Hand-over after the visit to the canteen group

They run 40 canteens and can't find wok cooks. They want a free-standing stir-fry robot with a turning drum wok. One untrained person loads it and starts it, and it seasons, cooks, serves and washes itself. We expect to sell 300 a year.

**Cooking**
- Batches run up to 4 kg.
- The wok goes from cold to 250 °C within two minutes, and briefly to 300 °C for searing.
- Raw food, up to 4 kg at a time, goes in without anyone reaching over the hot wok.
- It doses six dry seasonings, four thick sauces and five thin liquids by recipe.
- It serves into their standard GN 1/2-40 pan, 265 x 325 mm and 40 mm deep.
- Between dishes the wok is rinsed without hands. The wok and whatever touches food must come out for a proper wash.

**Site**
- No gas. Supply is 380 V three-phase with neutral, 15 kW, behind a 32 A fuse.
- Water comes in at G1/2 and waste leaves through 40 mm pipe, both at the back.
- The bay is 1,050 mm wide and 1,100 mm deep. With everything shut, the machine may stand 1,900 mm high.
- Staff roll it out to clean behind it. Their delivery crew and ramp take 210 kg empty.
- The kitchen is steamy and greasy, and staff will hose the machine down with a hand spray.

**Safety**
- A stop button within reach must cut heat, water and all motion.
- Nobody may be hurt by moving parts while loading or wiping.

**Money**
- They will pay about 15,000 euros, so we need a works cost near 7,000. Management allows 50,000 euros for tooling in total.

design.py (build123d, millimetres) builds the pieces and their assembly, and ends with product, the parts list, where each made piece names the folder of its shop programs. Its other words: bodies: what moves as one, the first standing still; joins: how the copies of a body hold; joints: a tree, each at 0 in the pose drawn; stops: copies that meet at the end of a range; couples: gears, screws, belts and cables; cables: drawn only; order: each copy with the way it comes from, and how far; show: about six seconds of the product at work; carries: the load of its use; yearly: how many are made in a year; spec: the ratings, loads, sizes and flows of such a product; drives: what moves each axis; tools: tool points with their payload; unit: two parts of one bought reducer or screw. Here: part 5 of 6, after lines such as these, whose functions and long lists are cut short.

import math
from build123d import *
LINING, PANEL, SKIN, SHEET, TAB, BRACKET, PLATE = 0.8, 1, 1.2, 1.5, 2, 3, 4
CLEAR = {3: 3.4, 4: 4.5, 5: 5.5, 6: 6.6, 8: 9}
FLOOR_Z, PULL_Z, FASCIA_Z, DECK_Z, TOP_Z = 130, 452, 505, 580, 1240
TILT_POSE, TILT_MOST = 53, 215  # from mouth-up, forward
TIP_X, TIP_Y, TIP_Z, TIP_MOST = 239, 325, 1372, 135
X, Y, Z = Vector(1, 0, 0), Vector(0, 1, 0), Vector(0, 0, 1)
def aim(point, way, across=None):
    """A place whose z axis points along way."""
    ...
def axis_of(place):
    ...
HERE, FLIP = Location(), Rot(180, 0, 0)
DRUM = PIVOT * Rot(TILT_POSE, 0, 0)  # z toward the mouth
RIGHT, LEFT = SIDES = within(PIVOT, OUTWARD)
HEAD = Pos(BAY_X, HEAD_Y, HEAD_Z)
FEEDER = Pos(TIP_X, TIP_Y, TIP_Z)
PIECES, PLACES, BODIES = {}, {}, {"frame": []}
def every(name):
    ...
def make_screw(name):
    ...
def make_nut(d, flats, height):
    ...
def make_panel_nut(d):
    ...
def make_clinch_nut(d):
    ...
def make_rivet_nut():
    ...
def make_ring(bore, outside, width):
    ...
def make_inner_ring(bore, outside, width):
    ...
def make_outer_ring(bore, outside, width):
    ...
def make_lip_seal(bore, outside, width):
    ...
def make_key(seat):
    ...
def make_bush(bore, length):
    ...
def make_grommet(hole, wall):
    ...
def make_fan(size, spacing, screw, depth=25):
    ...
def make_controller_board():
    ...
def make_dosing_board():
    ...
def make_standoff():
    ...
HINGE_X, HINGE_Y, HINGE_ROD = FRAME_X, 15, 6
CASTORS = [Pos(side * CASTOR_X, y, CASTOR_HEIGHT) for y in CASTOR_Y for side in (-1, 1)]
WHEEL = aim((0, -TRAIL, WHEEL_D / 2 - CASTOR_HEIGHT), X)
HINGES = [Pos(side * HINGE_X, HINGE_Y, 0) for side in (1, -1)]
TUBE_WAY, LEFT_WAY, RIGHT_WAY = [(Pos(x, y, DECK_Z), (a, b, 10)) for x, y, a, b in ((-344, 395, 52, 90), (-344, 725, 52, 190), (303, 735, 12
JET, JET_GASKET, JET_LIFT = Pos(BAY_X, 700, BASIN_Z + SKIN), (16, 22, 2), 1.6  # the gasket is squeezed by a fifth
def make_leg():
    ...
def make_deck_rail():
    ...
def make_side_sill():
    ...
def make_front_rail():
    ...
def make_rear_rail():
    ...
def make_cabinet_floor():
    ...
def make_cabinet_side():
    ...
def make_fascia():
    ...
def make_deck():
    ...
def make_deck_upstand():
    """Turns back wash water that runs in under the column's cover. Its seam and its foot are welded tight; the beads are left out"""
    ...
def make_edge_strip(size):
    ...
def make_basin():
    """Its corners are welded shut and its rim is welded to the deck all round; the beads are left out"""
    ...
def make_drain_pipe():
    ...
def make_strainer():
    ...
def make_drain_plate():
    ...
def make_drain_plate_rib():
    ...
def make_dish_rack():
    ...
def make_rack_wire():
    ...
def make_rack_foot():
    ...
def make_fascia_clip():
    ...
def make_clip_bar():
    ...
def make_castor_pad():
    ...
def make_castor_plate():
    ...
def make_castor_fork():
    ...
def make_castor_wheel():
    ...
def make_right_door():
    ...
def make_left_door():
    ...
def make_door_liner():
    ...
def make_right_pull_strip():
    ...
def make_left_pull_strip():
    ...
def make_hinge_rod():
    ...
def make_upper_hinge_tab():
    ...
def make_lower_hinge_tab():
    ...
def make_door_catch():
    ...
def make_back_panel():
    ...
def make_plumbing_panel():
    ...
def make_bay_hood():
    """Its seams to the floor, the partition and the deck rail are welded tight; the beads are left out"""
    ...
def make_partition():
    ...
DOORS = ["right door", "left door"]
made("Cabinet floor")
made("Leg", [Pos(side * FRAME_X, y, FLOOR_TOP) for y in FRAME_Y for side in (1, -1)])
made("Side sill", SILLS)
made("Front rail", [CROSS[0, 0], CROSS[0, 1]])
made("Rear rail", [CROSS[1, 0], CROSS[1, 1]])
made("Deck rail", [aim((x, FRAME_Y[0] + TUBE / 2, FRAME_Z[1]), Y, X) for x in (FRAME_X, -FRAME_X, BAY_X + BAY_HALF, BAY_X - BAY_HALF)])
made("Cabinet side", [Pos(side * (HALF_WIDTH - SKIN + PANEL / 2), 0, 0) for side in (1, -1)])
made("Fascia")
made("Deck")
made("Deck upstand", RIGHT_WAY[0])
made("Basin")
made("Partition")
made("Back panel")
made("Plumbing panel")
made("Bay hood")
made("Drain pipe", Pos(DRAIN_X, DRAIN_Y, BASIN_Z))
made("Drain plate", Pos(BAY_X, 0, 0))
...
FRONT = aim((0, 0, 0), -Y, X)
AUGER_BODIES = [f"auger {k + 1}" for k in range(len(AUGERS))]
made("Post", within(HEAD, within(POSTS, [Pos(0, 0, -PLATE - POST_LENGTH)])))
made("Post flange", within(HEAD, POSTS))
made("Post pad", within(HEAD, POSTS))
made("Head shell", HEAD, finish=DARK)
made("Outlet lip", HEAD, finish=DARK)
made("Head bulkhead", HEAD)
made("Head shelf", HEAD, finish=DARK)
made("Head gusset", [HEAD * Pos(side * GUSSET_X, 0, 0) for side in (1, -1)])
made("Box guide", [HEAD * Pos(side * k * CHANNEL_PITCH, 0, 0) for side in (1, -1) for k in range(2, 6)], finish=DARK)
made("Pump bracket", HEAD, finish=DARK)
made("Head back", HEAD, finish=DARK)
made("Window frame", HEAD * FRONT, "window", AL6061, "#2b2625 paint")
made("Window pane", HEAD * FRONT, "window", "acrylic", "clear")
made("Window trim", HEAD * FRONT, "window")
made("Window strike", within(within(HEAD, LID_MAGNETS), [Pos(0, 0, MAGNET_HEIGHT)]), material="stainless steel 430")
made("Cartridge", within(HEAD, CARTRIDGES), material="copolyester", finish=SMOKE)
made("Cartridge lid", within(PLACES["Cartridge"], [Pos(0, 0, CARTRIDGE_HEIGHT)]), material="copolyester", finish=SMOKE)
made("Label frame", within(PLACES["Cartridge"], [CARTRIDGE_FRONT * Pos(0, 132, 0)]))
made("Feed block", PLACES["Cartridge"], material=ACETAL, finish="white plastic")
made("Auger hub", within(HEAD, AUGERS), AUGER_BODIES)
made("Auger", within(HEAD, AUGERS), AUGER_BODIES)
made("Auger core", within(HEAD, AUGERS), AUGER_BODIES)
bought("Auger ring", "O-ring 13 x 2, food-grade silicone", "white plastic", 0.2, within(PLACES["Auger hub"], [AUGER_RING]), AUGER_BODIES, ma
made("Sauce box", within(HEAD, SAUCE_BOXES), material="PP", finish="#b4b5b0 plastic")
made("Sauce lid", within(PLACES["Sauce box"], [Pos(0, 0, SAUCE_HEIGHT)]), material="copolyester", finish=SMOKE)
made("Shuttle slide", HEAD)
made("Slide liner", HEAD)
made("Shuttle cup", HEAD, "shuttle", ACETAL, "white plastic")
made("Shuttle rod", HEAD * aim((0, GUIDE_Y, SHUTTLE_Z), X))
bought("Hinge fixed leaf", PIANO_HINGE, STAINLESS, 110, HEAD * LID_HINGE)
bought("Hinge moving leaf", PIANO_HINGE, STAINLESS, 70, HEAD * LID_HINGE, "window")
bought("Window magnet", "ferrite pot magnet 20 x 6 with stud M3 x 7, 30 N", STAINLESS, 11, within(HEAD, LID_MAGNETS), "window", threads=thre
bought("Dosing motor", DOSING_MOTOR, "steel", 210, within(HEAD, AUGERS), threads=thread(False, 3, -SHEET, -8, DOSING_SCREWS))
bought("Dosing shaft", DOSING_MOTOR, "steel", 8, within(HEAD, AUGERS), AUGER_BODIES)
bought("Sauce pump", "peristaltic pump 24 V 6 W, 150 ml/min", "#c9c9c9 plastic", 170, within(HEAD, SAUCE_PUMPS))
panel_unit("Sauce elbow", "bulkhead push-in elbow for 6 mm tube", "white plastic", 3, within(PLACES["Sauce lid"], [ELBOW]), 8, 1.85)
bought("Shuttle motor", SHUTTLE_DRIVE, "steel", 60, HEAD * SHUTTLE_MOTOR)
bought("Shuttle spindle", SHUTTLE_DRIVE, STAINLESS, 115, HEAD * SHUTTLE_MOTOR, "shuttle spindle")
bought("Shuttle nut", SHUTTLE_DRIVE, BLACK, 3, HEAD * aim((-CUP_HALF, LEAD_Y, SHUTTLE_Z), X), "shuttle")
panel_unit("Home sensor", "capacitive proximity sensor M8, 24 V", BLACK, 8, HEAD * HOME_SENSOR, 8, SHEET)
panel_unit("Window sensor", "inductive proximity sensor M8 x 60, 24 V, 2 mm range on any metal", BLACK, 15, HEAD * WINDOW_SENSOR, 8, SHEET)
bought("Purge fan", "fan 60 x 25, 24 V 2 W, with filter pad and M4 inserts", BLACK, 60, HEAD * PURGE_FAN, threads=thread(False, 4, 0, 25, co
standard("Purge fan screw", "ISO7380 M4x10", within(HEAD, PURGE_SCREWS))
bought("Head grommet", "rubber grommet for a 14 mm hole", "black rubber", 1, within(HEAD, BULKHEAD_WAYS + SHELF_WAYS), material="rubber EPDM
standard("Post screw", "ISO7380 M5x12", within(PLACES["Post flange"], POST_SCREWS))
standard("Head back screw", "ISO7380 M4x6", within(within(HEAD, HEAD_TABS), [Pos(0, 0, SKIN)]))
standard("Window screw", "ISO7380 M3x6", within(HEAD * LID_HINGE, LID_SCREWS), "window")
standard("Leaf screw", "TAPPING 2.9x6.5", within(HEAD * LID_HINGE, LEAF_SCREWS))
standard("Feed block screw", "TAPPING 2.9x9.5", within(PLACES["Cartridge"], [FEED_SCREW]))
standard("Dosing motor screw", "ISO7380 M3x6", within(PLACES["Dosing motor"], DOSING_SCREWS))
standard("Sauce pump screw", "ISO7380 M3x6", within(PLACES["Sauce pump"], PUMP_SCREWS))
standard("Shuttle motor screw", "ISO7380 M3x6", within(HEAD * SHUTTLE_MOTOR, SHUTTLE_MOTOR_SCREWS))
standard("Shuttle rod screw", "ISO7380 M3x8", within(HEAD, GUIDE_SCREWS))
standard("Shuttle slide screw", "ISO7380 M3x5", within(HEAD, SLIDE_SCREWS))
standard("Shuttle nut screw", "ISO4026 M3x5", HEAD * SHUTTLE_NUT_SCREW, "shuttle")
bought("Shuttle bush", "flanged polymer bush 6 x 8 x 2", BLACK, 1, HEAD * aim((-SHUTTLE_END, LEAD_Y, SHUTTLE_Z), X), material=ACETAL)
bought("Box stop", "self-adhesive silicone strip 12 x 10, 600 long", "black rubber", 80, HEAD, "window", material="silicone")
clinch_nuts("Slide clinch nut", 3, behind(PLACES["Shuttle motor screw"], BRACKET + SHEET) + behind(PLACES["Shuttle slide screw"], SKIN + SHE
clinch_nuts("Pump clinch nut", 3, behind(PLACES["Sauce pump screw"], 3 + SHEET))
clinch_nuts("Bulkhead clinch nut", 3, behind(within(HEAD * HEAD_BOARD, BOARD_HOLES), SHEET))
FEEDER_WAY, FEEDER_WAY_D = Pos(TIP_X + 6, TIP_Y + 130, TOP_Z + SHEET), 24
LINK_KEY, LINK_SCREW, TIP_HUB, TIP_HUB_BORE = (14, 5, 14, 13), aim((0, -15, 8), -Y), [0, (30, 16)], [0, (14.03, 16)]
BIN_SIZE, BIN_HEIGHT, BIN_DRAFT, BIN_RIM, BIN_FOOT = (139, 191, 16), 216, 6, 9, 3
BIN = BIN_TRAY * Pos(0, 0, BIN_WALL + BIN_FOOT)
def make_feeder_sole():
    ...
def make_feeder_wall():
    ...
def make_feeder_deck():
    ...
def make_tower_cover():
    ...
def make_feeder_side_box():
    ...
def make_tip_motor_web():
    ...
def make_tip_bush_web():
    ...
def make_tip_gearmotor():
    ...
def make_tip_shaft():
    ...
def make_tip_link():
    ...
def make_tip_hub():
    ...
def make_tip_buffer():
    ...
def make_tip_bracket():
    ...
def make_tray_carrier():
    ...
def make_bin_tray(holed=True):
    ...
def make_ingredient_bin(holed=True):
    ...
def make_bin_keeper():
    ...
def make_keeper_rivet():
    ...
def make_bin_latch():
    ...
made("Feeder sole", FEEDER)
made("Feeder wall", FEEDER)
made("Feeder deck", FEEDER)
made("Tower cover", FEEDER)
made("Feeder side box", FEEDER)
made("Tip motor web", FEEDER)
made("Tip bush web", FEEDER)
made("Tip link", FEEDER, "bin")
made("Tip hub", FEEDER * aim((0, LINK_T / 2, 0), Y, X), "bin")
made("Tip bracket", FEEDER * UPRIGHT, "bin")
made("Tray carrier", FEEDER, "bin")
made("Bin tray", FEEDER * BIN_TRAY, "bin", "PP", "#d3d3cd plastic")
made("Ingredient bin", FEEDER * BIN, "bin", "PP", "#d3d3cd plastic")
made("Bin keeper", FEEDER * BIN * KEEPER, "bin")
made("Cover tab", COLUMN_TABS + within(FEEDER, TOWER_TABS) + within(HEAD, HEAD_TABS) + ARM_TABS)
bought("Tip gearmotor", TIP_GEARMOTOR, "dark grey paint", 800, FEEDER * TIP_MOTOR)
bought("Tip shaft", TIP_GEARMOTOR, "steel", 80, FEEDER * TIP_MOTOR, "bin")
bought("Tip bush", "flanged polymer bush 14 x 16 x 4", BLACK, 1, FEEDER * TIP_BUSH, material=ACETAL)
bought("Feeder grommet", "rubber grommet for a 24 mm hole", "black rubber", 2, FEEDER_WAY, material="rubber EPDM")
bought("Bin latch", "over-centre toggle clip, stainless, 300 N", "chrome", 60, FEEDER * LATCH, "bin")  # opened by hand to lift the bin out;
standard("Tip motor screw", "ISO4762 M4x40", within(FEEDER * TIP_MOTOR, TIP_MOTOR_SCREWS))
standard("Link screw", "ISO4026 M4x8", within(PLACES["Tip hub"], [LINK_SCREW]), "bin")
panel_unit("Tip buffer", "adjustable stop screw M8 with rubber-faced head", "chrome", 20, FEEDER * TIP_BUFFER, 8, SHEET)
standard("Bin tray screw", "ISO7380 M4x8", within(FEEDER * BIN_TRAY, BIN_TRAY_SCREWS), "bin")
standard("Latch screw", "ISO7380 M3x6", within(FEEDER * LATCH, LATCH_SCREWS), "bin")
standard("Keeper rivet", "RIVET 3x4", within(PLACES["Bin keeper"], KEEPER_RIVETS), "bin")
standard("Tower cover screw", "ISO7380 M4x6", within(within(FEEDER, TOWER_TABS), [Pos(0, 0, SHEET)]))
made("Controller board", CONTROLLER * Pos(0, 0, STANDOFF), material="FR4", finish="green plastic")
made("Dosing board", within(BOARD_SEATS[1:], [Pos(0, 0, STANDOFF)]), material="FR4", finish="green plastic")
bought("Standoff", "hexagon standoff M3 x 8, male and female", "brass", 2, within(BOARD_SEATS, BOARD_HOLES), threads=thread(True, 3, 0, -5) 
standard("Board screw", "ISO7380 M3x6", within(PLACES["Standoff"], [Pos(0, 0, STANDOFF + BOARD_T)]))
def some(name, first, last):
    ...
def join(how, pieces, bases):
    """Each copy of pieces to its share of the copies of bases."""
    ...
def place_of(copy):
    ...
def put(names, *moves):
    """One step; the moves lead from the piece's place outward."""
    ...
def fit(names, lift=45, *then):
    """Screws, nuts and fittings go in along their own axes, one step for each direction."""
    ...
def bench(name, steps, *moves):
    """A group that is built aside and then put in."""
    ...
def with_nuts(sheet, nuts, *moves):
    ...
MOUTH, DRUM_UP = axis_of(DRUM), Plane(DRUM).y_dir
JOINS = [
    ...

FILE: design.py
    *join("weld", ["Left band", "Column frame-2", "Left pilaster", "Post-2", "Splash wall"], "Left wall"),
    *join("weld", some("Cover tab", 1, 12), ["Right band", "Left band"]), *join("weld", "Post flange", "Post"), *join("weld", "Gun hook", "Left cover"),
    *join("weld", ["Arm front", "Arm top", "Cover tab-20", "Cover tab-22"], "Arm back"), *join("weld", ["Cover tab-19", "Cover tab-21"], "Arm front"),
    *join("weld", ["Arm front", "Arm back"], "Left band"), *join("weld", "Liquid nozzle", "Arm underside"),
    *join("weld", ["Right band", "Feeder wall", "Tip motor web", "Tip bush web"], "Feeder sole"), *join("weld", ["Tip motor web", "Tip bush web"], "Feeder deck"),
    *join("weld", ["Feeder deck", "Feeder side box", *some("Cover tab", 13, 14)], "Feeder wall"), *join("weld", ["Tip link", "Tray carrier"], "Tip bracket"), *join("weld", "Tip hub", "Tip link"),
    *join("weld", "Tilt stop", "Column frame-2"), *join("weld", ["Right loop bracket", "Left loop bracket"], "Column frame"),
    # TIG welds of the head, augers and stirrer
    *join("weld", ["Post pad", "Outlet lip", "Head bulkhead", "Pump bracket", "Window strike", *some("Cover tab", 15, 18)], "Head shell"), *join("weld", "Head shelf", "Head bulkhead"),
    *join("weld", "Head gusset", "Post pad"), *join("weld", "Head gusset", "Head bulkhead"), *join("weld", "Head gusset", "Head shell"), *join("weld", "Head shelf", "Head shell"), *join("weld", "Box guide", "Head shelf"),
    *join("weld", "Auger", "Auger hub"), *join("weld", "Auger core", "Auger hub"), *join("weld", ["Stirrer hoop", "Scraper arm"], "Stirrer hub"), *join("weld", ["Hoop sleeve", "Hoop tie"], "Stirrer hoop"),
    *join("weld", "Hoop tie", "Hoop sleeve"), *join("weld", "Scraper tine", "Scraper arm"),
    # bearings, seals and bushes; keys (P9), dowels (m6), seals and bushes are tight by their standard fits and drawn size on size
    *join("press", "Tilt bearing outer", "Bearing housing"), *join("press", "Tilt seal", "Bearing housing"), *join("press", "Tilt bearing inner", ["Drive trunnion", "Idle trunnion"]),
    *join("press", ["Wok bearing outer", "Wok seal"], "Spindle housing"), *join("press", ["Wok bearing inner", "Stirrer bearing outer", "Stirrer seal"], "Spindle"),
    *join("press", ["Stirrer bearing inner", "Stirrer key", "Hub key"], "Stirrer shaft"), *join("press", "Wok key", "Spindle"), *join("press", "Tilt key", "Drive trunnion"),
    *join("press", "Tail bearing outer", "Tail housing"), *join("press", "Dowel", "Cradle cheek"), *join("press", "Tip bush", "Tip bush web"), *join("press", "Shuttle nut", "Shuttle cup"),
    *join("press", "Bridge dowel", "Cradle plate"), *join("press", "Wok dowel", "Spindle"), *join("press", "Shuttle bush", "Shuttle slide"),
    *join("press", ["Drive liner", "Idle liner"], ["Drive trunnion", "Idle trunnion"]),
    *join("press", "Upper door bush", "Upper hinge tab"), *join("press", "Lower door bush", "Lower hinge tab"),
    *[pair for nuts, sheet in (("Partition", "Partition"), ("Tray", "Power tray"), ("Controller", "Control plate"), ("Rail", "Control plate"), ("Slide", "Shuttle slide"),
                               ("Pump", "Pump bracket"), ("Bulkhead", "Head bulkhead"), ("Breaker", "Breaker bracket"), ("Floor", "Cabinet floor"))
      for pair in join("press", f"{nuts} clinch nut", sheet)],
    *join("crimp", "Rivet nut", ["Side sill-1"] * 2 + ["Side sill-2"] * 2 + ["Front rail-1"] * 2 + ["Rear rail-2"] * 5 + ["Rear rail-1"] * 8),
    *join("snap", "Tube clip", "Liquid nozzle"),
    # heat-resistant silicone on the coils and their screen, the sponges' own adhesive, acrylic foam tape elsewhere
    *join("glue", ["Floor coil", "Floor insulation", "Thermal cutout"], "Coil disc"), *join("glue", ["Wall coil", "Wall insulation"], "Coil former"),
    *join("glue", "Ferrite bar", "Floor coil"), *join("glue", "Ferrite tile", "Wall coil"), *join("glue", "Trunnion gasket", "Cradle cheek"),
    *join("glue", ["Plate band", "Shell seal"], "Rear cover"), *join("glue", ["Coil screen", "Air baffle", "Collar seal"], "Drum shell"), *join("glue", "Ring seal", "Drum collar"),
    *join("glue", "Cover spacer", ["Rear cover", "Rear cover", "Drum shell", "Drum collar"]),
    *join("glue", ["Window pane", "Window trim", "Box stop"], "Window frame"), *join("glue", "Label frame", "Cartridge"), *join("glue", ["Right pull strip", "Left pull strip"], "Door liner"),
    # clipped on, or lifted out for cleaning
    *join("snap", list(SWITCHGEAR), "Power rail"), *join("snap", list(BREAKERS), "Breaker rail"), *join("snap", list(DRIVERS), "Driver rail"),
    *join("snap", "Mouth seal", "Mouth ring"), *join("snap", "Auger ring", "Auger hub"), *join("snap", "Cover plug", "Rear cover"), *join("snap", "Release plug", "Right band"),
    *join("rests", "Drain plate", "Deck"), *join("rests", "Dish rack", "Drain plate"), *join("rests", "Strainer", "Basin"), *join("rests", "Canister", "Cabinet floor"),
    *join("rests", ["Cartridge", "Sauce box"], "Head shelf"), *join("rests", "Cartridge lid", "Cartridge"), *join("rests", "Sauce lid", "Sauce box"),
    *join("rests", "Spray gun head", "Gun hook"),
]

WELDING = [
    *put("Cabinet floor"), *fit("Floor clinch nut", 8), *put("Castor pad", -Z * 30), *put("Leg", Z * 30), *put("Side sill", Z * 480), *put(["Front rail-1", "Rear rail-1"], Z * 480), *with_nuts("Partition", "Partition clinch nut", Z * 480),
    *put("Bay hood", Z * 480), *put(["Front rail-2", "Rear rail-2"], Z * 50), *put("Deck rail", Z * 50), *put("Upper hinge tab", -Y * 30),
    *bench("deck", [*put("Deck"), *put("Basin", -Z * 30), *put("Deck upstand", Z * 30)], Z * 100), *put("Drain pipe", -Z * 10, Y * 250),
    *put("Cabinet side-1", X * 30), *put("Cabinet side-2", -X * 30), *put("Fascia", -Y * 950), *put("Fascia clip", -Y * 30), *put("Clip bar", -Y * 30),
    *bench("right column", [
        *put("Right wall"), *put("Column frame-1", X * 60), *put("Right loop bracket", X * 60), *with_nuts("Control plate", ["Controller clinch nut", "Rail clinch nut"], X * 60),
        *put("Post-1", X * 60), *put("Right pilaster", -X * 30), *put("Mouth guide", -X * 30),
        *put("Right band", X * 220), *put(some("Cover tab", 1, 6), X * 40), *put("Post flange-1", Z * 30),
        *bench("feeder housing", [
            *put("Feeder sole"), *put("Tip motor web", Z * 30), *put("Tip bush web", Z * 180), *put("Feeder wall", Z * 180), *put(some("Cover tab", 13, 14), Z * 40),
            *put("Feeder deck", Z * 120), *put("Feeder side box", X * 30)], Z * 220)], Z * 30),
    *bench("left column", [
        *put("Left wall"), *bench("left frame", [*put("Column frame-2"), *fit(["Tilt stop", "Left loop bracket"])], -X * 60), *put("Post-2", -X * 60), *put("Left pilaster", X * 30),
        *put("Left band", -X * 120), *put(some("Cover tab", 7, 12), -X * 40), *put("Post flange-2", Z * 30),
        *bench("nozzle arm", [*put("Arm back"), *put("Arm front", -Y * 60), *fit(some("Cover tab", 19, 22)), *put("Arm top", Z * 90)], Z * 220)], -X * 150),
    *put("Splash wall", Y * 100),
]

DRUM_BUILD = [
    *put("Cradle plate"), *put("Cradle cheek", MOUTH * 30), *fit("Cheek screw"), *fit("Dowel"), *fit("Plate grommet", 120),
    *bench("spindle housing", [
        *put("Spindle housing"), *put(["Wok bearing outer-1", "Wok bearing inner-1"], MOUTH * 40), *put("Spindle spacer", MOUTH * -60), *put(["Wok bearing outer-2", "Wok bearing inner-2"], MOUTH * -40),
        *put("Wok seal", MOUTH * 30)], MOUTH * 160),
    *fit("Spindle housing screw", 140), *put("Coil post", MOUTH * 120),
    *bench("floor coil", [*put("Coil disc"), *put(["Floor coil", "Thermal cutout"], MOUTH * -30), *put("Ferrite bar", MOUTH * -30)], MOUTH * 120),
    *fit("Coil disc screw", 130),
    *bench("spindle", [
        *put("Spindle"), *fit("Wok dowel"), *put(["Stirrer bearing outer-1", "Stirrer bearing inner-1"], MOUTH * 30),
        *put("Stirrer shaft", MOUTH * 180), *put("Stirrer seal", MOUTH * 90)], MOUTH * 240),
    *fit("Wok key", 20, MOUTH * -80), *put("Wok gear", MOUTH * -70), *fit("Spindle nut"), *fit("Stirrer key", 20, MOUTH * -50), *put("Stirrer gear", MOUTH * -50), *fit("Stirrer gear screw", 60),
    *fit(["Pyrometer-1", "Heat limiter-1", "Drum earth lug", "Bridge dowel"], 110), *fit("Drum earth screw", 110),
    *bench("drum drives", [
        *put("Motor bridge"), *bench("tail bearing", [*put("Tail housing"), *put(["Tail bearing outer", "Tail bearing inner"], MOUTH * -20)], MOUTH * 100), *fit("Tail housing screw"),
        *put(["Drum gearmotor-1", "Drum gearmotor shaft-1"], MOUTH * -80), *put(["Drum gearmotor-2", "Drum gearmotor shaft-2"], MOUTH * -140),
        *fit("Gearmotor screw", 100), *put("Pinion", MOUTH * 100), *fit("Pinion screw", 24, MOUTH * 80)], MOUTH * -170),
    *fit("Bridge screw", 170), *put("Tail spacer", MOUTH * -70), *fit("Stirrer nut", 70), *fit("Drum fan", 10, DRUM_UP * 120), *fit("Air duct", 3, DRUM_UP * 180), *fit("Drum fan screw", 160),
    *bench("wall coils", [
        *put("Coil former"), *[step for name in ("Wall coil", "Ferrite tile") for copy in every(name) for step in put(copy, Plane(place_of(copy)).x_dir * 80)]], MOUTH * 130),
    *fit("Former screw", 30, MOUTH * 260), *put("Floor insulation", MOUTH * 320), *put("Wall insulation", MOUTH * 220), *fit(["Pyrometer-2", "Heat limiter-2"]),
    *bench("rear cover", [*put("Rear cover"), *fit(["Drum vent", "Cover plug"]), *fit("Drum vent nut", 180), *put("Plate band", MOUTH * 30), *put("Shell seal", MOUTH * 70),
                          *fit(some("Cover spacer", 1, 4), -20), *fit(some("Cover spacer", 5, 8), 20)], MOUTH * -180),
    *bench("drum shell", [*put("Drum shell"), *put(["Coil screen", "Air baffle"], MOUTH * 190), *put("Collar seal", MOUTH * 40), *fit(some("Cover spacer", 9, 12), 20)], MOUTH * 400), *fit(["Shell screw", "Trunnion gasket"]),
    *put("Drum collar", MOUTH * 120), *fit("Collar screw"), *put("Ring seal", MOUTH * 30), *fit(some("Cover spacer", 13, 16), 20),
    *bench("mouth ring", [*put("Mouth ring"), *put("Mouth seal", MOUTH * 20)], MOUTH * 50), *fit("Mouth ring screw"),
    # wok and stirrer go in, and are changed, through the mouth
    *put("Thermal break", MOUTH * 330), *put(["Wok spacer", "Wok O-ring"], MOUTH * 330), *put("Wok", MOUTH * 330), *put("Wok clamp disc", MOUTH * 330), *fit("Wok screw", 330), *fit("Hub key", 20, MOUTH * 300),
    *bench("stirrer", [
        *put("Stirrer hoop"), *put("Hoop sleeve", DRUM_UP * -100), *put("Hoop tie", MOUTH * 30), *put("Stirrer hub", DRUM_UP * -40), *put("Scraper arm", Plane(DRUM * SCRAPER).x_dir * 60), *fit("Scraper tine"),
        *put("Scraper blade", Plane(DRUM * SCRAPER).y_dir * 60), *fit("Blade bush"), *fit("Scraper screw"), *fit("Blade spring", 20), *fit("Blade spring screw", 20)], MOUTH * 330),
    *put("Stirrer cap", MOUTH * 280),
]

TILT_BUILD = [
    *put("Drive trunnion", X * 280), *put("Idle trunnion", -X * 180), *fit("Trunnion screw", 280), *fit("Tilt shim", 250),
    *[step for k, out in ((1, X), (2, -X)) for step in bench(f"tilt bearing {k}", [
        *put(f"Bearing housing-{k}"), *put([f"Tilt bearing outer-{k}", f"Tilt bearing inner-{k}"], out * -40), *put(f"Tilt seal-{k}", out * -30)], out * 250)],
    *fit("Bearing housing screw", 220), *fit("Tilt key", 20, X * 180),
    *bench("tilt drive", [
        *put(["Tilt gearbox", "Tilt worm wheel", "Tilt worm"]), *put(["Tilt servo", "Tilt rotor"], Y * 60), *fit("Servo screw", 170), *fit("Worm screw"), *put("Torque bracket", -X * 30), *fit("Gearbox screw")], X * 220),
    *fit("Torque bracket screw", 220), *fit("Limit switch", 120), *fit("Limit switch screw", 120), *put("Stop arm", -X * 100), *fit("Stop arm screw", 18, -X * 100),
    *fit(["Drive liner", "Idle liner"], 220), *put("Loop clip-1", X * 80), *put("Loop clip-2", -X * 80), *fit("Loop clip screw-1", 30, X * 80), *fit("Loop clip screw-2", 30, -X * 80),
]

CARTRIDGE_BUILD = [
    step for k in range(1, len(CARTRIDGES) + 1) for step in bench(f"cartridge {k}", [
        *put(f"Cartridge-{k}"), *put(f"Feed block-{k}", Z * 190), *fit([f"Feed block screw-{k}", f"Label frame-{k}"]),
        *bench(f"feed screw {k}", [*put(f"Auger hub-{k}"), *put(f"Auger core-{k}", -Y * 30), *put(f"Auger-{k}", -Y * 150), *put(f"Auger ring-{k}", -Y * 150)], Y * 170),
        *put(f"Cartridge lid-{k}", Z * 30)], -Y * 230)]

HEAD_BUILD = [
    *put("Head shell"), *put("Outlet lip", -Z * 30), *with_nuts("Head bulkhead", "Bulkhead clinch nut", Y * 120), *put("Post pad", Z * 10, Y * 120), *put("Head gusset", Y * 120),
    *with_nuts("Pump bracket", "Pump clinch nut", -Y * 100), *bench("shelf", [*put("Head shelf"), *fit("Box guide")], -Y * 220), *put("Window strike", -Y * 40),
    *put(some("Cover tab", 15, 18), Y * 40), *fit(some("Head grommet", 1, 4), 20, -Z * 100, -Y * 200), *fit(some("Head grommet", 5, 6), 220), *fit(some("Head grommet", 7, 10), 70, -Y * 200),
    *fit("Window sensor", 80), *fit("Window sensor nut", 30, -Z * 100, -Y * 120), *fit("Purge fan", 30, -Z * 40, Y * 100), *fit("Purge fan screw", 220),
    *[step for k in range(1, len(AUGERS) + 1) for step in put([f"Dosing motor-{k}", f"Dosing shaft-{k}"], Y * 130)], *fit("Dosing motor screw", 220),
    *fit("Sauce pump", 130), *fit("Sauce pump screw", 80), *fit(some("Standoff", 5, 8), 120), *put("Dosing board-1", Y * 120), *fit(some("Board screw", 5, 8), 120),
    *bench("shuttle", [
        *put("Shuttle cup"), *put("Shuttle nut", -X * 40), *fit("Shuttle nut screw"), *put("Shuttle rod", X * 340),
        *with_nuts("Shuttle slide", ["Slide clinch nut", "Shuttle bush"], -Z * 50), *fit("Shuttle rod screw"), *fit(["Home sensor", "Home sensor nut"]),
        *put(["Shuttle motor", "Shuttle spindle"], X * 620), *fit("Shuttle motor screw")], -Y * 160),
    *fit("Shuttle slide screw"), *put("Slide liner", -Y * 140), *put("Head back", Y * 30), *fit("Head back screw"),
]

ORDER = [
    *WELDING, *fit("Rivet nut", 30), *fit("Left edge strip", 20, -X * 100), *fit("Right edge strip", 20, X * 200),
    *[step for k in range(1, 5) for step in put([f"Castor {name}-{k}" for name in ("plate", "fork", "wheel")], -Z * 30)],
    *[step for side, pair in ((-1, (0, 1)), (1, (2, 3))) for step in fit([copy for k, copy in enumerate(every("Castor screw")) if k % 4 in pair], 13, X * side * 60)],
    *fit("Jet gasket", 120, -Y * 800), *fit("Wash jet", 120, -Y * 800), *fit("Wash jet nut", 40, Y * 250), *put("Strainer", Z * 120, -Y * 850),
    *bench("drain plate", [*put("Drain plate"), *put("Drain plate rib", -Z * 40)], Z * 30, -Y * 900),
    *bench("nozzle plate", [*put("Arm underside"), *fit("Liquid nozzle"), *fit("Tube clip", -20)], X * 6, -Z * 30, -Y * 300), *fit("Arm screw", 25),
    *bench("drum", DRUM_BUILD, -Z * 100, -Y * 800), *TILT_BUILD,
    # controls
    *fit(["Touchscreen", "Start button", "Stop button", "Gauge"], 200), *put(["Spray tap", "Tap handle"], axis_of(TAP) * 30, -Y * 200), *fit("Antenna", 14, Z * 250), *fit("Rinse nozzle", 20, -Y * 350),
    *fit("Screen clamp", -40, X * 200), *fit(["Screen screw", "Start button nut"], 40, X * 200), *fit(["Stop button nut", "Gauge nut", "Spray tap nut"], 50, -X * 100), *fit(["Antenna nut", "Rinse nozzle nut"], 220),
    *fit([*some("Standoff", 1, 4), "Driver rail"], 220), *fit(["Controller board", "Driver rail screw"], 220), *fit([*some("Board screw", 1, 4), *DRIVERS], 220),
    *fit("Column fan", 40, X * 200), *fit(["Column fan screw", "Release plug", "Mains gland"]), *fit("Mains gland nut", 25, X * 200),
    # cabinet
    *fit("Liquid pump", 520), *fit("Liquid pump screw", 460), *fit(some("Standoff", 9, 12), 540), *put("Dosing board-2", Y * 540), *fit(some("Board screw", 9, 12), 540),
    *bench("breakers", [*put("Breaker bracket"), *fit("Breaker clinch nut", 8), *fit("Breaker rail", 90), *fit("Breaker rail screw", 90), *fit(list(BREAKERS), 90)], Y * 500),
    *fit("Breaker window", 460), *fit("Breaker window screw", 460), *put("Booster pump", Z * 50, Y * 300), *fit(some("Equipment screw", 5, 8), 120, Y * 300),
    *bench("power tray", [
        *put("Power tray"), *fit("Tray clinch nut"), *fit(["Power rail", "Induction generator", "Earth lug-1"]),
        *fit(["Power rail screw", *some("Equipment screw", 1, 4), "Earth screw"], 170), *fit(list(SWITCHGEAR), 170)], Z * 27, Y * 450),
    *fit("Earth lug-2", 30, Y * 100), *fit(["Power tray screw", "Frame earth screw"], 30, Y * 100), *fit("Tray foot screw"),
    *bench("plumbing panel", [*put("Plumbing panel"), *fit("Water valve"), *fit("Water valve nut", 90)], Y * 150),
    *bench("back panel", [*put("Back panel"), *fit("Cabinet fan"), *fit("Cabinet fan screw", 90)], Y * 150), *fit("Back panel screw"),
    *put("Canister", Z * 30, -Y * 380),
    # feeder
    *fit("Feeder grommet", 190), *put("Tip bush", Y * 10, Z * 60), *fit(["Tip buffer", "Tip buffer nut"]),
    *bench("bin carrier", [
        *put("Tip bracket"), *put("Tip link", -X * 60), *fit("Tip hub"), *put("Tray carrier", X * 30), *put("Bin tray", Z * 130), *fit("Bin tray screw", 130),
        *bench("bin", [*put("Ingredient bin"), *fit("Bin keeper"), *fit("Keeper rivet")], Z * 45, X * 100), *fit("Bin latch", 130), *fit("Latch screw", 130)], X * 3, Z * 150),
    *put(["Tip gearmotor", "Tip shaft"], Y * 60, Z * 190), *fit("Tip motor screw", 50, Z * 110), *fit("Link screw"), *put("Tower cover", Z * 200), *fit("Tower cover screw"),
    # seasoning head
    *bench("head", HEAD_BUILD, Z * 150), *fit("Post screw", 20, Y * 300), *CARTRIDGE_BUILD,
    *[step for k in range(1, len(SAUCE_BOXES) + 1) for step in bench(f"sauce box {k}", [
        *put(f"Sauce lid-{k}"), *fit(f"Sauce elbow-{k}"), *fit(f"Sauce elbow nut-{k}", 20, -Z * 40), *put(f"Sauce box-{k}", -Z * 30)], -Y * 200)],
    *bench("window", [*put("Window frame"), *fit("Window pane"), *fit("Window trim"), *put("Box stop", Y * 30), *fit("Window magnet"),
                      *put(["Hinge fixed leaf", "Hinge moving leaf"], Z * 30), *fit("Window screw")], -Y * 60), *fit("Leaf screw"),
    # covers and doors
    *put("Right cover", X * 150), *bench("left cover", [*put("Left cover"), *fit("Gun hook")], -X * 40), *fit("Column cover screw"),
    *put(["Spray gun", "Spray gun head", "Spray gun nozzle", "Spray gun union"], Z * 9.5, -X * 50),
    *fit("Door catch"), *fit("Catch screw"), *fit("Upper door bush", 20, -Y * 50),
    *[step for k, side in ((1, "Right"), (2, "Left")) for step in [
        *bench(f"door {k}", [*put(f"Door liner-{k}"), *put(f"Hinge rod-{k}", Z * 350), *put(f"{side} door", -Y * 40), *put(f"{side} pull strip", Z * 80)], -Z * 6, -Y * 120),
        *bench(f"door pivot {k}", [*put(f"Lower hinge tab-{k}"), *fit(f"Lower door bush-{k}")], -Z * 8, X * (3 - 2 * k) * 50)]],
    *fit("Hinge tab screw"),
    *bench("dish rack", [*put("Dish rack"), *put("Rack wire", Z * 30), *put("Rack foot", -Z * 30)], Z * 5, -Y * 350),
]


def hinge(name, on, moves, place, **more):
    return {"name": name, "type": "hinge", "on": on, "moves": moves, "at": place.position, "axis": axis_of(place), **more}

def placed(name, piece):
    return [place * piece for place in PLACES[name]]


if __name__ == "__main__":
    assembly = Compound(children=[
        *placed("Cabinet floor", make_cabinet_floor()),  # Cabinet floor
        *placed("Leg", make_leg()),  # Leg
        *placed("Side sill", make_side_sill()),  # Side sill
        *placed("Front rail", make_front_rail()),  # Front rail
        *placed("Rear rail", make_rear_rail()),  # Rear rail
        *placed("Deck rail", make_deck_rail()),  # Deck rail
        *placed("Cabinet side", make_cabinet_side()),  # Cabinet side
        *placed("Fascia", make_fascia()),  # Fascia
        *placed("Deck", make_deck()),  # Deck
        *placed("Deck upstand", make_deck_upstand()),  # Deck upstand
        *placed("Basin", make_basin()),  # Basin
        *placed("Partition", make_partition()),  # Partition
        *placed("Back panel", make_back_panel()),  # Back panel
        *placed("Plumbing panel", make_plumbing_panel()),  # Plumbing panel
        *placed("Bay hood", make_bay_hood()),  # Bay hood
        *placed("Drain pipe", make_drain_pipe()),  # Drain pipe
        *placed("Drain plate", make_drain_plate()),  # Drain plate
        *placed("Drain plate rib", make_drain_plate_rib()),  # Drain plate rib
        *placed("Rack foot", make_rack_foot()),  # Rack foot
        *placed("Dish rack", make_dish_rack()),  # Dish rack
        *placed("Rack wire", make_rack_wire()),  # Rack wire
        *placed("Fascia clip", make_fascia_clip()),  # Fascia clip
        *placed("Clip bar", make_clip_bar()),  # Clip bar
        *placed("Castor pad", make_castor_pad()),  # Castor pad
        *placed("Right door", make_right_door()),  # Right door
        *placed("Left door", make_left_door()),  # Left door
        *placed("Door liner", make_door_liner()),  # Door liner
        *placed("Right pull strip", make_right_pull_strip()),  # Right pull strip
        *placed("Left pull strip", make_left_pull_strip()),  # Left pull strip
        *placed("Hinge rod", make_hinge_rod()),  # Hinge rod
        *placed("Upper hinge tab", make_upper_hinge_tab()),  # Upper hinge tab
        *placed("Lower hinge tab", make_lower_hinge_tab()),  # Lower hinge tab
        *placed("Upper door bush", make_bush(HINGE_ROD, BRACKET)),  # Upper door bush
        *placed("Lower door bush", make_bush(HINGE_ROD, BRACKET)),  # Lower door bush
        *placed("Door catch", make_door_catch()),  # Door catch
        *placed("Strainer", make_strainer()),  # Strainer
        *placed("Castor plate", make_castor_plate()),  # Castor plate
        *placed("Castor fork", make_castor_fork()),  # Castor fork
        *placed("Castor wheel", make_castor_wheel()),  # Castor wheel
        *placed("Rivet nut", make_rivet_nut()),  # Rivet nut
        *placed("Castor screw", make_screw("Castor screw")),  # Castor screw
        *placed("Hinge tab screw", make_screw("Hinge tab screw")),  # Hinge tab screw
        *placed("Catch screw", make_screw("Catch screw")),  # Catch screw
        *placed("Back panel screw", make_screw("Back panel screw")),  # Back panel screw
        *placed("Power tray", make_power_tray()),  # Power tray
        *placed("Power rail", make_din_rail(POWER_RAIL_LENGTH)),  # Power rail
        *placed("Mains terminals", make_din_module("Mains terminals")),  # Mains terminals
        *placed("Breaker bracket", make_breaker_bracket()),  # Breaker bracket
        *placed("Breaker rail", make_din_rail(BREAKER_RAIL_LENGTH)),  # Breaker rail
        *placed("Breaker window", make_breaker_window()),  # Breaker window
        *placed("Main switch", make_din_module("Main switch")),  # Main switch
        *placed("Breaker", make_din_module("Breaker")),  # Breaker
        *placed("Mains filter", make_din_module("Mains filter")),  # Mains filter
        *placed("Heat contactor", make_din_module("Heat contactor")),  # Heat contactor
        *placed("Control breaker", make_din_module("Control breaker")),  # Control breaker
        *placed("Motor contactor", make_din_module("Motor contactor")),  # Motor contactor
        *placed("Motor supply", make_din_module("Motor supply")),  # Motor supply
        *placed("Logic supply", make_din_module("Logic supply")),  # Logic supply
        *placed("Dosing relay", make_din_module("Dosing relay")),  # Dosing relay
        *placed("Pump relay", make_din_module("Pump relay")),  # Pump relay
        *placed("Safety relay", make_din_module("Safety relay")),  # Safety relay
        *placed("Induction generator", make_induction_generator()),  # Induction generator
        *placed("Booster pump", make_booster_pump()),  # Booster pump
        *placed("Earth lug", make_earth_lug()),  # Earth lug
        *placed("Liquid pump", make_liquid_pump()),  # Liquid pump
        *placed("Canister", make_canister()),  # Canister
        *placed("Cabinet fan", make_fan(120, 105, 4)),  # Cabinet fan
        *placed("Water valve", make_water_valve()),  # Water valve
        *placed("Water valve nut", make_panel_nut(21)),  # Water valve nut
        *placed("Mains gland", make_mains_gland()),  # Mains gland
        *placed("Mains gland nut", make_panel_nut(32)),  # Mains gland nut
        *placed("Wash jet", make_wash_jet()),  # Wash jet
        *placed("Wash jet nut", make_panel_nut(16)),  # Wash jet nut
        *placed("Jet gasket", make_ring(*JET_GASKET)),  # Jet gasket
        *placed("Left edge strip", make_edge_strip(LEFT_WAY[1])),  # Left edge strip
        *placed("Right edge strip", make_edge_strip(RIGHT_WAY[1])),  # Right edge strip
        *placed("Power tray screw", make_screw("Power tray screw")),  # Power tray screw
        *placed("Power rail screw", make_screw("Power rail screw")),  # Power rail screw
        *placed("Equipment screw", make_screw("Equipment screw")),  # Equipment screw
        *placed("Breaker rail screw", make_screw("Breaker rail screw")),  # Breaker rail screw
        *placed("Breaker window screw", make_screw("Breaker window screw")),  # Breaker window screw
        *placed("Breaker clinch nut", make_clinch_nut(4)),  # Breaker clinch nut
        *placed("Floor clinch nut", make_clinch_nut(4)),  # Floor clinch nut
        *placed("Earth screw", make_screw("Earth screw")),  # Earth screw
        *placed("Liquid pump screw", make_screw("Liquid pump screw")),  # Liquid pump screw
        *placed("Frame earth screw", make_screw("Frame earth screw")),  # Frame earth screw
        *placed("Partition clinch nut", make_clinch_nut(3)),  # Partition clinch nut
        *placed("Tray clinch nut", make_clinch_nut(4)),  # Tray clinch nut
        *placed("Tray foot screw", make_screw("Tray foot screw")),  # Tray foot screw
        *placed("Cabinet fan screw", make_screw("Cabinet fan screw")),  # Cabinet fan screw
        *placed("Right wall", make_right_wall()),  # Right wall
        *placed("Left wall", make_left_wall()),  # Left wall
        *placed("Right band", make_right_band()),  # Right band
        *placed("Left band", make_left_band()),  # Left band
        *placed("Right cover", make_right_cover()),  # Right cover
        *placed("Left cover", make_left_cover()),  # Left cover
        *placed("Right pilaster", make_right_pilaster()),  # Right pilaster
        *placed("Left pilaster", make_left_pilaster()),  # Left pilaster
        *placed("Splash wall", make_splash_wall()),  # Splash wall
        *placed("Mouth guide", make_mouth_guide()),  # Mouth guide
        *placed("Control plate", make_control_plate()),  # Control plate
        *placed("Screen clamp", make_screen_clamp()),  # Screen clamp
        *placed("Gun hook", make_gun_hook()),  # Gun hook
        *placed("Touchscreen", make_touchscreen()),  # Touchscreen
        *placed("Stop button", make_stop_button()),  # Stop button
        *placed("Stop button nut", make_panel_nut(22)),  # Stop button nut
        *placed("Start button", make_start_button()),  # Start button
        *placed("Start button nut", make_panel_nut(22)),  # Start button nut
        *placed("Gauge", make_gauge()),  # Gauge
        *placed("Gauge nut", make_panel_nut(16)),  # Gauge nut
        *placed("Spray tap", make_spray_tap()),  # Spray tap
        *placed("Spray tap nut", make_panel_nut(16)),  # Spray tap nut
        *placed("Rinse nozzle", make_rinse_nozzle()),  # Rinse nozzle
        *placed("Rinse nozzle nut", make_panel_nut(12)),  # Rinse nozzle nut
        *placed("Antenna", make_antenna()),  # Antenna
        *placed("Antenna nut", make_panel_nut(8)),  # Antenna nut
        *placed("Tap handle", make_tap_handle()),  # Tap handle
        *placed("Spray gun", make_spray_gun()),  # Spray gun
        *placed("Spray gun head", make_spray_gun_head()),  # Spray gun head
        *placed("Spray gun nozzle", make_spray_gun_nozzle()),  # Spray gun nozzle
        *placed("Spray gun union", make_spray_gun_union()),  # Spray gun union

        *placed("Driver rail", make_din_rail(DRIVER_RAIL_LENGTH)),  # Driver rail
        *placed("Spin driver", make_din_module("Spin driver")),  # Spin driver
        *placed("Stirrer driver", make_din_module("Stirrer driver")),  # Stirrer driver
        *placed("Feeder driver", make_din_module("Feeder driver")),  # Feeder driver
        *placed("Column fan", make_fan(80, FAN_SPACING, 4)),  # Column fan
        *placed("Column fan screw", make_screw("Column fan screw")),  # Column fan screw
        *placed("Driver rail screw", make_screw("Driver rail screw")),  # Driver rail screw
        *placed("Controller clinch nut", make_clinch_nut(3)),  # Controller clinch nut
        *placed("Rail clinch nut", make_clinch_nut(4)),  # Rail clinch nut
        *placed("Screen screw", make_screw("Screen screw")),  # Screen screw
        *placed("Column cover screw", make_screw("Column cover screw")),  # Column cover screw
        *placed("Arm front", make_arm_front()),  # Arm front
        *placed("Arm back", make_arm_back()),  # Arm back
        *placed("Arm top", make_arm_top()),  # Arm top
        *placed("Arm underside", make_arm_underside()),  # Arm underside
        *placed("Liquid nozzle", make_liquid_nozzle()),  # Liquid nozzle
        *placed("Tube clip", make_ring(*TUBE_CLIP)),  # Tube clip
        *placed("Arm screw", make_screw("Arm screw")),  # Arm screw
        *placed("Column frame", make_column_frame()),  # Column frame
        *placed("Bearing housing", make_bearing_housing()),  # Bearing housing
        *placed("Drive trunnion", make_drive_trunnion()),  # Drive trunnion
        *placed("Idle trunnion", make_idle_trunnion()),  # Idle trunnion
        *placed("Cradle cheek", make_cradle_cheek()),  # Cradle cheek
        *placed("Torque bracket", make_torque_bracket()),  # Torque bracket
        *placed("Tilt stop", make_tilt_stop()),  # Tilt stop
        *placed("Stop arm", make_stop_arm()),  # Stop arm
        *placed("Right loop bracket", make_right_loop_bracket()),  # Right loop bracket
        *placed("Left loop bracket", make_left_loop_bracket()),  # Left loop bracket
        *placed("Loop clip", make_loop_clip()),  # Loop clip
        *placed("Drive liner", make_trunnion_liner(DRIVE_TRUNNION)),  # Drive liner
        *placed("Idle liner", make_trunnion_liner(IDLE_TRUNNION)),  # Idle liner
        *placed("Tilt bearing outer", make_outer_ring(*TILT_BEARING)),  # Tilt bearing outer
        *placed("Tilt bearing inner", make_inner_ring(*TILT_BEARING)),  # Tilt bearing inner
        *placed("Tilt seal", make_lip_seal(*TILT_SEAL)),  # Tilt seal
        *placed("Tilt key", make_key(TILT_KEY)),  # Tilt key
        *placed("Tilt gearbox", make_tilt_gearbox()),  # Tilt gearbox
        *placed("Tilt worm wheel", make_tilt_worm_wheel()),  # Tilt worm wheel
        *placed("Tilt worm", make_tilt_worm()),  # Tilt worm
        *placed("Tilt servo", make_tilt_servo()),  # Tilt servo
        *placed("Tilt rotor", make_tilt_rotor()),  # Tilt rotor
        *placed("Tilt shim", make_ring(*TILT_SHIM)),  # Tilt shim
        *placed("Limit switch", make_limit_switch()),  # Limit switch
        *placed("Release plug", make_blind_plug(RELEASE_D, SHEET)),  # Release plug
        *placed("Dowel", make_dowel(5, 16)),  # Dowel
        *placed("Trunnion screw", make_screw("Trunnion screw")),  # Trunnion screw
        *placed("Cheek screw", make_screw("Cheek screw")),  # Cheek screw
        *placed("Bearing housing screw", make_screw("Bearing housing screw")),  # Bearing housing screw
        *placed("Gearbox screw", make_screw("Gearbox screw")),  # Gearbox screw
        *placed("Torque bracket screw", make_screw("Torque bracket screw")),  # Torque bracket screw
        *placed("Servo screw", make_screw("Servo screw")),  # Servo screw
        *placed("Worm screw", make_screw("Worm screw")),  # Worm screw
        *placed("Stop arm screw", make_screw("Stop arm screw")),  # Stop arm screw
        *placed("Limit switch screw", make_screw("Limit switch screw")),  # Limit switch screw
        *placed("Loop clip screw", make_screw("Loop clip screw")),  # Loop clip screw
        *placed("Drum shell", make_drum_shell()),  # Drum shell
        *placed("Drum collar", make_drum_collar()),  # Drum collar
        *placed("Mouth ring", make_mouth_ring()),  # Mouth ring
        *placed("Rear cover", make_rear_cover()),  # Rear cover
        *placed("Wok", make_wok()),  # Wok
        *placed("Wok clamp disc", make_wok_clamp_disc()),  # Wok clamp disc
        *placed("Thermal break", make_thermal_break()),  # Thermal break
        *placed("Plate band", make_seal_band(*SEAL_BANDS["Plate band"])),  # Plate band
        *placed("Shell seal", make_seal_band(*SEAL_BANDS["Shell seal"])),  # Shell seal
        *placed("Collar seal", make_seal_band(*SEAL_BANDS["Collar seal"])),  # Collar seal
        *placed("Ring seal", make_seal_band(*SEAL_BANDS["Ring seal"])),  # Ring seal
        *placed("Mouth seal", make_mouth_seal()),  # Mouth seal
        *placed("Trunnion gasket", make_ring(*TRUNNION_GASKET)),  # Trunnion gasket
        *placed("Drum vent", make_drum_vent()),  # Drum vent
        *placed("Drum vent nut", make_ring(*VENT_NUT)),  # Drum vent nut
        *placed("Cover plug", make_blind_plug(2 * REAR_COVER[2][0], SHEET)),  # Cover plug
        *placed("Wok spacer", make_ring(*WOK_SPACER)),  # Wok spacer
        *placed("Wok O-ring", make_o_ring(BREAK_D, WOK_CORD, WOK_CORD)),  # Wok O-ring
        *placed("Wok dowel", make_dowel(*WOK_DOWEL)),  # Wok dowel
        *placed("Cover spacer", make_ring(*COVER_SPACER)),  # Cover spacer
        *placed("Shell screw", make_screw("Shell screw")),  # Shell screw
        *placed("Collar screw", make_screw("Collar screw")),  # Collar screw
        *placed("Mouth ring screw", make_screw("Mouth ring screw")),  # Mouth ring screw
        *placed("Wok screw", make_screw("Wok screw")),  # Wok screw
        *placed("Cradle plate", make_cradle_plate()),  # Cradle plate
        *placed("Spindle housing", make_spindle_housing()),  # Spindle housing
        *placed("Spindle", make_spindle()),  # Spindle
        *placed("Spindle spacer", make_spindle_spacer()),  # Spindle spacer
        *placed("Stirrer shaft", make_stirrer_shaft()),  # Stirrer shaft
        *placed("Wok gear", make_wok_gear()),  # Wok gear
        *placed("Stirrer gear", make_stirrer_gear()),  # Stirrer gear
        *placed("Pinion", make_pinion()),  # Pinion
        *placed("Motor bridge", make_motor_bridge()),  # Motor bridge
        *placed("Tail housing", make_tail_housing()),  # Tail housing
        *placed("Air duct", make_air_duct()),  # Air duct
        *placed("Coil screen", make_coil_screen()),  # Coil screen
        *placed("Coil former", make_coil_former()),  # Coil former
        *placed("Coil disc", make_coil_disc()),  # Coil disc
        *placed("Coil post", make_coil_post()),  # Coil post
        *placed("Wok bearing outer", make_outer_ring(*WOK_BEARING)),  # Wok bearing outer
        *placed("Wok bearing inner", make_inner_ring(*WOK_BEARING)),  # Wok bearing inner
        *placed("Stirrer bearing outer", make_outer_ring(*STIRRER_BEARING)),  # Stirrer bearing outer
        *placed("Stirrer bearing inner", make_inner_ring(*STIRRER_BEARING)),  # Stirrer bearing inner
        *placed("Tail bearing outer", make_outer_ring(*TAIL_BEARING)),  # Tail bearing outer
        *placed("Tail bearing inner", make_inner_ring(*TAIL_BEARING)),  # Tail bearing inner
        *placed("Tail spacer", make_ring(*TAIL_SPACER)),  # Tail spacer
        *placed("Wok seal", make_lip_seal(*WOK_SEAL)),  # Wok seal
        *placed("Stirrer seal", make_lip_seal(*STIRRER_SEAL)),  # Stirrer seal
        *placed("Spindle nut", make_spindle_nut()),  # Spindle nut
        *placed("Stirrer nut", make_nut(10, 16, 8.4)),  # Stirrer nut
        *placed("Wok key", make_key(WOK_KEY)),  # Wok key
        *placed("Stirrer key", make_key(STIRRER_KEY)),  # Stirrer key
        *placed("Hub key", make_key(HUB_KEY)),  # Hub key
        *placed("Drum gearmotor", make_drum_gearmotor()),  # Drum gearmotor
        *placed("Drum gearmotor shaft", make_drum_gearmotor_shaft()),  # Drum gearmotor shaft
        *placed("Floor coil", make_floor_coil()),  # Floor coil
        *placed("Wall coil", make_wall_coil()),  # Wall coil
        *placed("Ferrite bar", make_ferrite_bar()),  # Ferrite bar
        *placed("Ferrite tile", make_ferrite_tile()),  # Ferrite tile
        *placed("Wall insulation", make_wall_insulation()),  # Wall insulation
        *placed("Floor insulation", make_floor_insulation()),  # Floor insulation
        *placed("Air baffle", make_air_baffle()),  # Air baffle
        *placed("Pyrometer", make_pyrometer()),  # Pyrometer
        *placed("Heat limiter", make_pyrometer()),  # Heat limiter
        *placed("Thermal cutout", make_thermal_cutout()),  # Thermal cutout
        *placed("Plate grommet", make_grommet(CABLE_WAY_D, CRADLE_Z[1] - CRADLE_Z[0])),  # Plate grommet
        *placed("Drum fan", make_fan(80, FAN_SPACING, CLEAR[4], DRUM_FAN_T)),  # Drum fan
        *placed("Drum earth lug", make_earth_lug()),  # Drum earth lug
        *placed("Drum earth screw", make_screw("Drum earth screw")),  # Drum earth screw
        *placed("Spindle housing screw", make_screw("Spindle housing screw")),  # Spindle housing screw
        *placed("Gearmotor screw", make_screw("Gearmotor screw")),  # Gearmotor screw
        *placed("Bridge screw", make_screw("Bridge screw")),  # Bridge screw
        *placed("Bridge dowel", make_dowel(*BRIDGE_DOWEL)),  # Bridge dowel
        *placed("Tail housing screw", make_screw("Tail housing screw")),  # Tail housing screw
        *placed("Pinion screw", make_screw("Pinion screw")),  # Pinion screw
        *placed("Stirrer gear screw", make_screw("Stirrer gear screw")),  # Stirrer gear screw
        *placed("Former screw", make_screw("Former screw")),  # Former screw
        *placed("Coil disc screw", make_screw("Coil disc screw")),  # Coil disc screw
        *placed("Drum fan screw", make_screw("Drum fan screw")),  # Drum fan screw
        *placed("Stirrer hub", make_stirrer_hub()),  # Stirrer hub
        *placed("Stirrer cap", make_stirrer_cap()),  # Stirrer cap
        *placed("Stirrer hoop", make_stirrer_hoop()),  # Stirrer hoop
        *placed("Hoop sleeve", make_hoop_sleeve()),  # Hoop sleeve
        *placed("Hoop tie", make_hoop_tie()),  # Hoop tie
        *placed("Scraper arm", make_scraper_arm()),  # Scraper arm
        *placed("Scraper blade", make_scraper_blade()),  # Scraper blade
        *placed("Scraper tine", make_scraper_tine()),  # Scraper tine
        *placed("Blade bush", make_blade_bush()),  # Blade bush
        *placed("Blade spring", make_blade_spring()),  # Blade spring
        *placed("Scraper screw", make_screw("Scraper screw")),  # Scraper screw
        *placed("Blade spring screw", make_screw("Blade spring screw")),  # Blade spring screw
        *placed("Post", make_post()),  # Post
        *placed("Post flange", make_post_flange()),  # Post flange
        *placed("Post pad", make_post_pad()),  # Post pad
        *placed("Head shell", make_head_shell()),  # Head shell
        *placed("Outlet lip", make_outlet_lip()),  # Outlet lip
        *placed("Head bulkhead", make_head_bulkhead()),  # Head bulkhead
        *placed("Head shelf", make_head_shelf()),  # Head shelf
        *placed("Head gusset", make_head_gusset()),  # Head gusset
        *placed("Box guide", make_box_guide()),  # Box guide
        *placed("Pump bracket", make_pump_bracket()),  # Pump bracket
        *placed("Head back", make_head_back()),  # Head back
        *placed("Window frame", make_window_frame()),  # Window frame
        *placed("Window pane", make_window_pane()),  # Window pane
        *placed("Window trim", make_window_trim()),  # Window trim
        *placed("Window strike", make_window_strike()),  # Window strike
        *placed("Cartridge", make_cartridge()),  # Cartridge
        *placed("Cartridge lid", make_cartridge_lid()),  # Cartridge lid
        *placed("Label frame", make_label_frame()),  # Label frame
        *placed("Feed block", make_feed_block()),  # Feed block
        *placed("Auger hub", make_auger_hub()),  # Auger hub
        *placed("Auger", make_auger()),  # Auger
        *placed("Auger core", make_auger_core()),  # Auger core
        *placed("Auger ring", make_o_ring(AUGER_HUB[3][0], 2, 2)),  # Auger ring
        *placed("Sauce box", make_sauce_box()),  # Sauce box
        *placed("Sauce lid", make_sauce_lid()),  # Sauce lid
        *placed("Shuttle slide", make_shuttle_slide()),  # Shuttle slide
        *placed("Slide liner", make_slide_liner()),  # Slide liner
        *placed("Shuttle cup", make_shuttle_cup()),  # Shuttle cup
        *placed("Shuttle rod", make_shuttle_rod()),  # Shuttle rod
        *placed("Hinge fixed leaf", make_hinge_fixed_leaf()),  # Hinge fixed leaf
        *placed("Hinge moving leaf", make_hinge_moving_leaf()),  # Hinge moving leaf
        *placed("Window magnet", make_window_magnet()),  # Window magnet
        *placed("Dosing motor", make_dosing_motor()),  # Dosing motor
        *placed("Dosing shaft", make_dosing_shaft()),  # Dosing shaft
        *placed("Sauce pump", make_sauce_pump()),  # Sauce pump
        *placed("Sauce elbow", make_sauce_elbow()),  # Sauce elbow
        *placed("Sauce elbow nut", make_panel_nut(8)),  # Sauce elbow nut
        *placed("Shuttle motor", make_shuttle_motor()),  # Shuttle motor
        *placed("Shuttle spindle", make_shuttle_spindle()),  # Shuttle spindle
        *placed("Shuttle nut", make_ring(6.1, 12.04, 20)),  # Shuttle nut
        *placed("Home sensor", make_home_sensor()),  # Home sensor
        *placed("Home sensor nut", make_panel_nut(8)),  # Home sensor nut
        *placed("Window sensor", make_window_sensor()),  # Window sensor
        *placed("Window sensor nut", make_panel_nut(8)),  # Window sensor nut
        *placed("Purge fan", make_fan(60, PURGE_SPACING, 4)),  # Purge fan
        *placed("Purge fan screw", make_screw("Purge fan screw")),  # Purge fan screw
        *placed("Head grommet", make_grommet(HEAD_WAY_D, SHEET)),  # Head grommet
        *placed("Post screw", make_screw("Post screw")),  # Post screw
        *placed("Head back screw", make_screw("Head back screw")),  # Head back screw
        *placed("Window screw", make_screw("Window screw")),  # Window screw
        *placed("Leaf screw", make_screw("Leaf screw")),  # Leaf screw
        *placed("Feed block screw", make_screw("Feed block screw")),  # Feed block screw
        *placed("Dosing motor screw", make_screw("Dosing motor screw")),  # Dosing motor screw
        *placed("Sauce pump screw", make_screw("Sauce pump screw")),  # Sauce pump screw
        *placed("Shuttle motor screw", make_screw("Shuttle motor screw")),  # Shuttle motor screw
        *placed("Shuttle rod screw", make_screw("Shuttle rod screw")),  # Shuttle rod screw
        *placed("Shuttle slide screw", make_screw("Shuttle slide screw")),  # Shuttle slide screw
        *placed("Shuttle nut screw", make_screw("Shuttle nut screw")),  # Shuttle nut screw
        *placed("Shuttle bush", make_bush(6, TAB)),  # Shuttle bush
        *placed("Box stop", make_box_stop()),  # Box stop
        *placed("Slide clinch nut", make_clinch_nut(3)),  # Slide clinch nut
        *placed("Pump clinch nut", make_clinch_nut(3)),  # Pump clinch nut
        *placed("Bulkhead clinch nut", make_clinch_nut(3)),  # Bulkhead clinch nut
        *placed("Feeder sole", make_feeder_sole()),  # Feeder sole
        *placed("Feeder wall", make_feeder_wall()),  # Feeder wall
        *placed("Feeder deck", make_feeder_deck()),  # Feeder deck
        *placed("Tower cover", make_tower_cover()),  # Tower cover
        *placed("Feeder side box", make_feeder_side_box()),  # Feeder side box
        *placed("Tip motor web", make_tip_motor_web()),  # Tip motor web
        *placed("Tip bush web", make_tip_bush_web()),  # Tip bush web
        *placed("Tip link", make_tip_link()),  # Tip link
        *placed("Tip hub", make_tip_hub()),  # Tip hub
        *placed("Tip bracket", make_tip_bracket()),  # Tip bracket
        *placed("Tray carrier", make_tray_carrier()),  # Tray carrier
        *placed("Bin tray", make_bin_tray()),  # Bin tray
        *placed("Ingredient bin", make_ingredient_bin()),  # Ingredient bin
        *placed("Bin keeper", make_bin_keeper()),  # Bin keeper
        *placed("Cover tab", make_cover_tab()),  # Cover tab
        *placed("Tip gearmotor", make_tip_gearmotor()),  # Tip gearmotor
        *placed("Tip shaft", make_tip_shaft()),  # Tip shaft
        *placed("Tip bush", make_bush(LINK_KEY[0], PLATE)),  # Tip bush
        *placed("Feeder grommet", make_grommet(FEEDER_WAY_D, 2 * SHEET)),  # Feeder grommet
        *placed("Bin latch", make_bin_latch()),  # Bin latch
        *placed("Tip motor screw", make_screw("Tip motor screw")),  # Tip motor screw
        *placed("Link screw", make_screw("Link screw")),  # Link screw
        *placed("Tip buffer", make_tip_buffer()),  # Tip buffer
        *placed("Tip buffer nut", make_panel_nut(8)),  # Tip buffer nut
        *placed("Bin tray screw", make_screw("Bin tray screw")),  # Bin tray screw
        *placed("Latch screw", make_screw("Latch screw")),  # Latch screw
        *placed("Keeper rivet", make_keeper_rivet()),  # Keeper rivet
        *placed("Tower cover screw", make_screw("Tower cover screw")),  # Tower cover screw
        *placed("Controller board", make_controller_board()),  # Controller board
        *placed("Dosing board", make_dosing_board()),  # Dosing board
        *placed("Standoff", make_standoff()),  # Standoff
        *placed("Board screw", make_screw("Board screw")),  # Board screw
    ])

product = {
    "name": "Drum-wok stir-fry robot",
    "yearly": 300,

    "pieces": PIECES,
    "bodies": BODIES,
    "joins": JOINS,
    "joints": [
        hinge("tilt", "frame", "drum", RIGHT, range=[-TILT_POSE, TILT_MOST - TILT_POSE]),
        hinge("spin", "drum", "wok", DRUM),
        hinge("stir", "drum", "stirrer", DRUM),
        hinge("tip", "frame", "bin", FEEDER * FRONT, range=[0, TIP_MOST]),
        hinge("tilt rotor", "frame", "tilt rotor", RIGHT * SERVO),
        *[hinge(body, "drum", body, place) for body, place in zip(PINION_BODIES, PLACES["Drum gearmotor"])],
        *[hinge(body, "frame", body, place) for body, place in zip(AUGER_BODIES, PLACES["Auger"])],
        {"name": "shuttle", "type": "slide", "on": "frame", "moves": "shuttle", "at": place_of("Shuttle rod-1").position, "axis": X, "range": [-SHUTTLE_TRAVEL, SHUTTLE_TRAVEL]},
        hinge("shuttle spindle", "frame", "shuttle spindle", HEAD * SHUTTLE_MOTOR),
        hinge("window", "frame", "window", HEAD * LID_HINGE * aim((0, 0, KNUCKLE / 2), -X), range=[0, 165], holds_by=["Hinge fixed leaf-1", "Hinge moving leaf-1"]),
        hinge("right door", "frame", "right door", HINGES[0] * Pos(0, 0, PULL_Z), range=[0, 165], holds_by="hand"),
        hinge("left door", "frame", "left door", HINGES[1] * Pos(0, 0, PULL_Z) * FLIP, range=[0, 165], holds_by="hand"),
        hinge("spray tap", "frame", "tap handle", TAP * TAP_STEM, range=[0, 90], holds_by=["Spray tap-1", "Tap handle-1"]),
        *[hinge(f"swivel {k + 1}", "frame", f"fork {k + 1}", place) for k, place in enumerate(CASTORS)],
        *[hinge(f"wheel {k + 1}", f"fork {k + 1}", f"wheel {k + 1}", place * WHEEL) for k, place in enumerate(CASTORS)],
    ],
    "stops": [
        *[{"joint": door, "at": 0, "between": [liner, "Door catch-1"]} for door, liner in zip(DOORS, every("Door liner"))],
    ],
    "couples": [
        {"follows": "tilt rotor", "drive": "tilt", "ratio": TILT_RATIO, "between": ["Tilt worm-1", "Tilt worm wheel-1"], "unit": True},  # planetary stage and worm as one
        {"follows": "spin pinion", "drive": "spin", "ratio": -GEAR_TEETH / PINION_TEETH, "between": ["Pinion-1", "Wok gear-1"]},
        {"follows": "stirrer pinion", "drive": "stir", "ratio": -GEAR_TEETH / PINION_TEETH, "between": ["Pinion-2", "Stirrer gear-1"]},
        {"follows": "shuttle spindle", "drive": "shuttle", "ratio": -360 / SHUTTLE_LEAD, "between": ["Shuttle spindle-1", "Shuttle nut-1"], "unit": True},
    ],
    # The bin's worm gear locks itself, and needs no brake.
    "drives": [
        {"joint": "tilt", "by": ["Tilt servo-1", "Tilt rotor-1"], "rated": 90, "peak": 150, "speed": 45, "brake": True},
        {"joint": "spin", "by": ["Drum gearmotor-1", "Drum gearmotor shaft-1"], "rated": 21, "peak": 40, "speed": 360},
        {"joint": "stir", "by": ["Drum gearmotor-2", "Drum gearmotor shaft-2"], "rated": 21, "peak": 40, "speed": 360},
        {"joint": "tip", "by": ["Tip gearmotor-1", "Tip shaft-1"], "rated": 16, "peak": 25, "speed": 60},
        {"joint": "shuttle", "by": ["Shuttle motor-1", "Shuttle spindle-1"], "rated": 6, "peak": 10, "speed": 100},
        *[{"joint": body, "by": [motor, shaft], "rated": 0.6, "peak": 1.5, "speed": 480} for body, motor, shaft in zip(AUGER_BODIES, every("Dosing motor"), every("Dosing shaft"))],
    ],
    "carries": [{"on": ["Dish rack-1"], "newtons": 60}, {"on": ["Drain plate-1"], "newtons": 60}, {"on": ["Wok-1"], "newtons": 40}, {"on": ["Ingredient bin-1"], "newtons": 40}],
    "tools": [
        {"on": "Wok-1", "at": (DRUM * Pos(0, 0, 100)).position, "payload_kg": 4},
        {"on": "Ingredient bin-1", "at": (FEEDER * BIN * Pos(0, 0, BIN_HEIGHT / 2)).position, "payload_kg": 4},
    ],
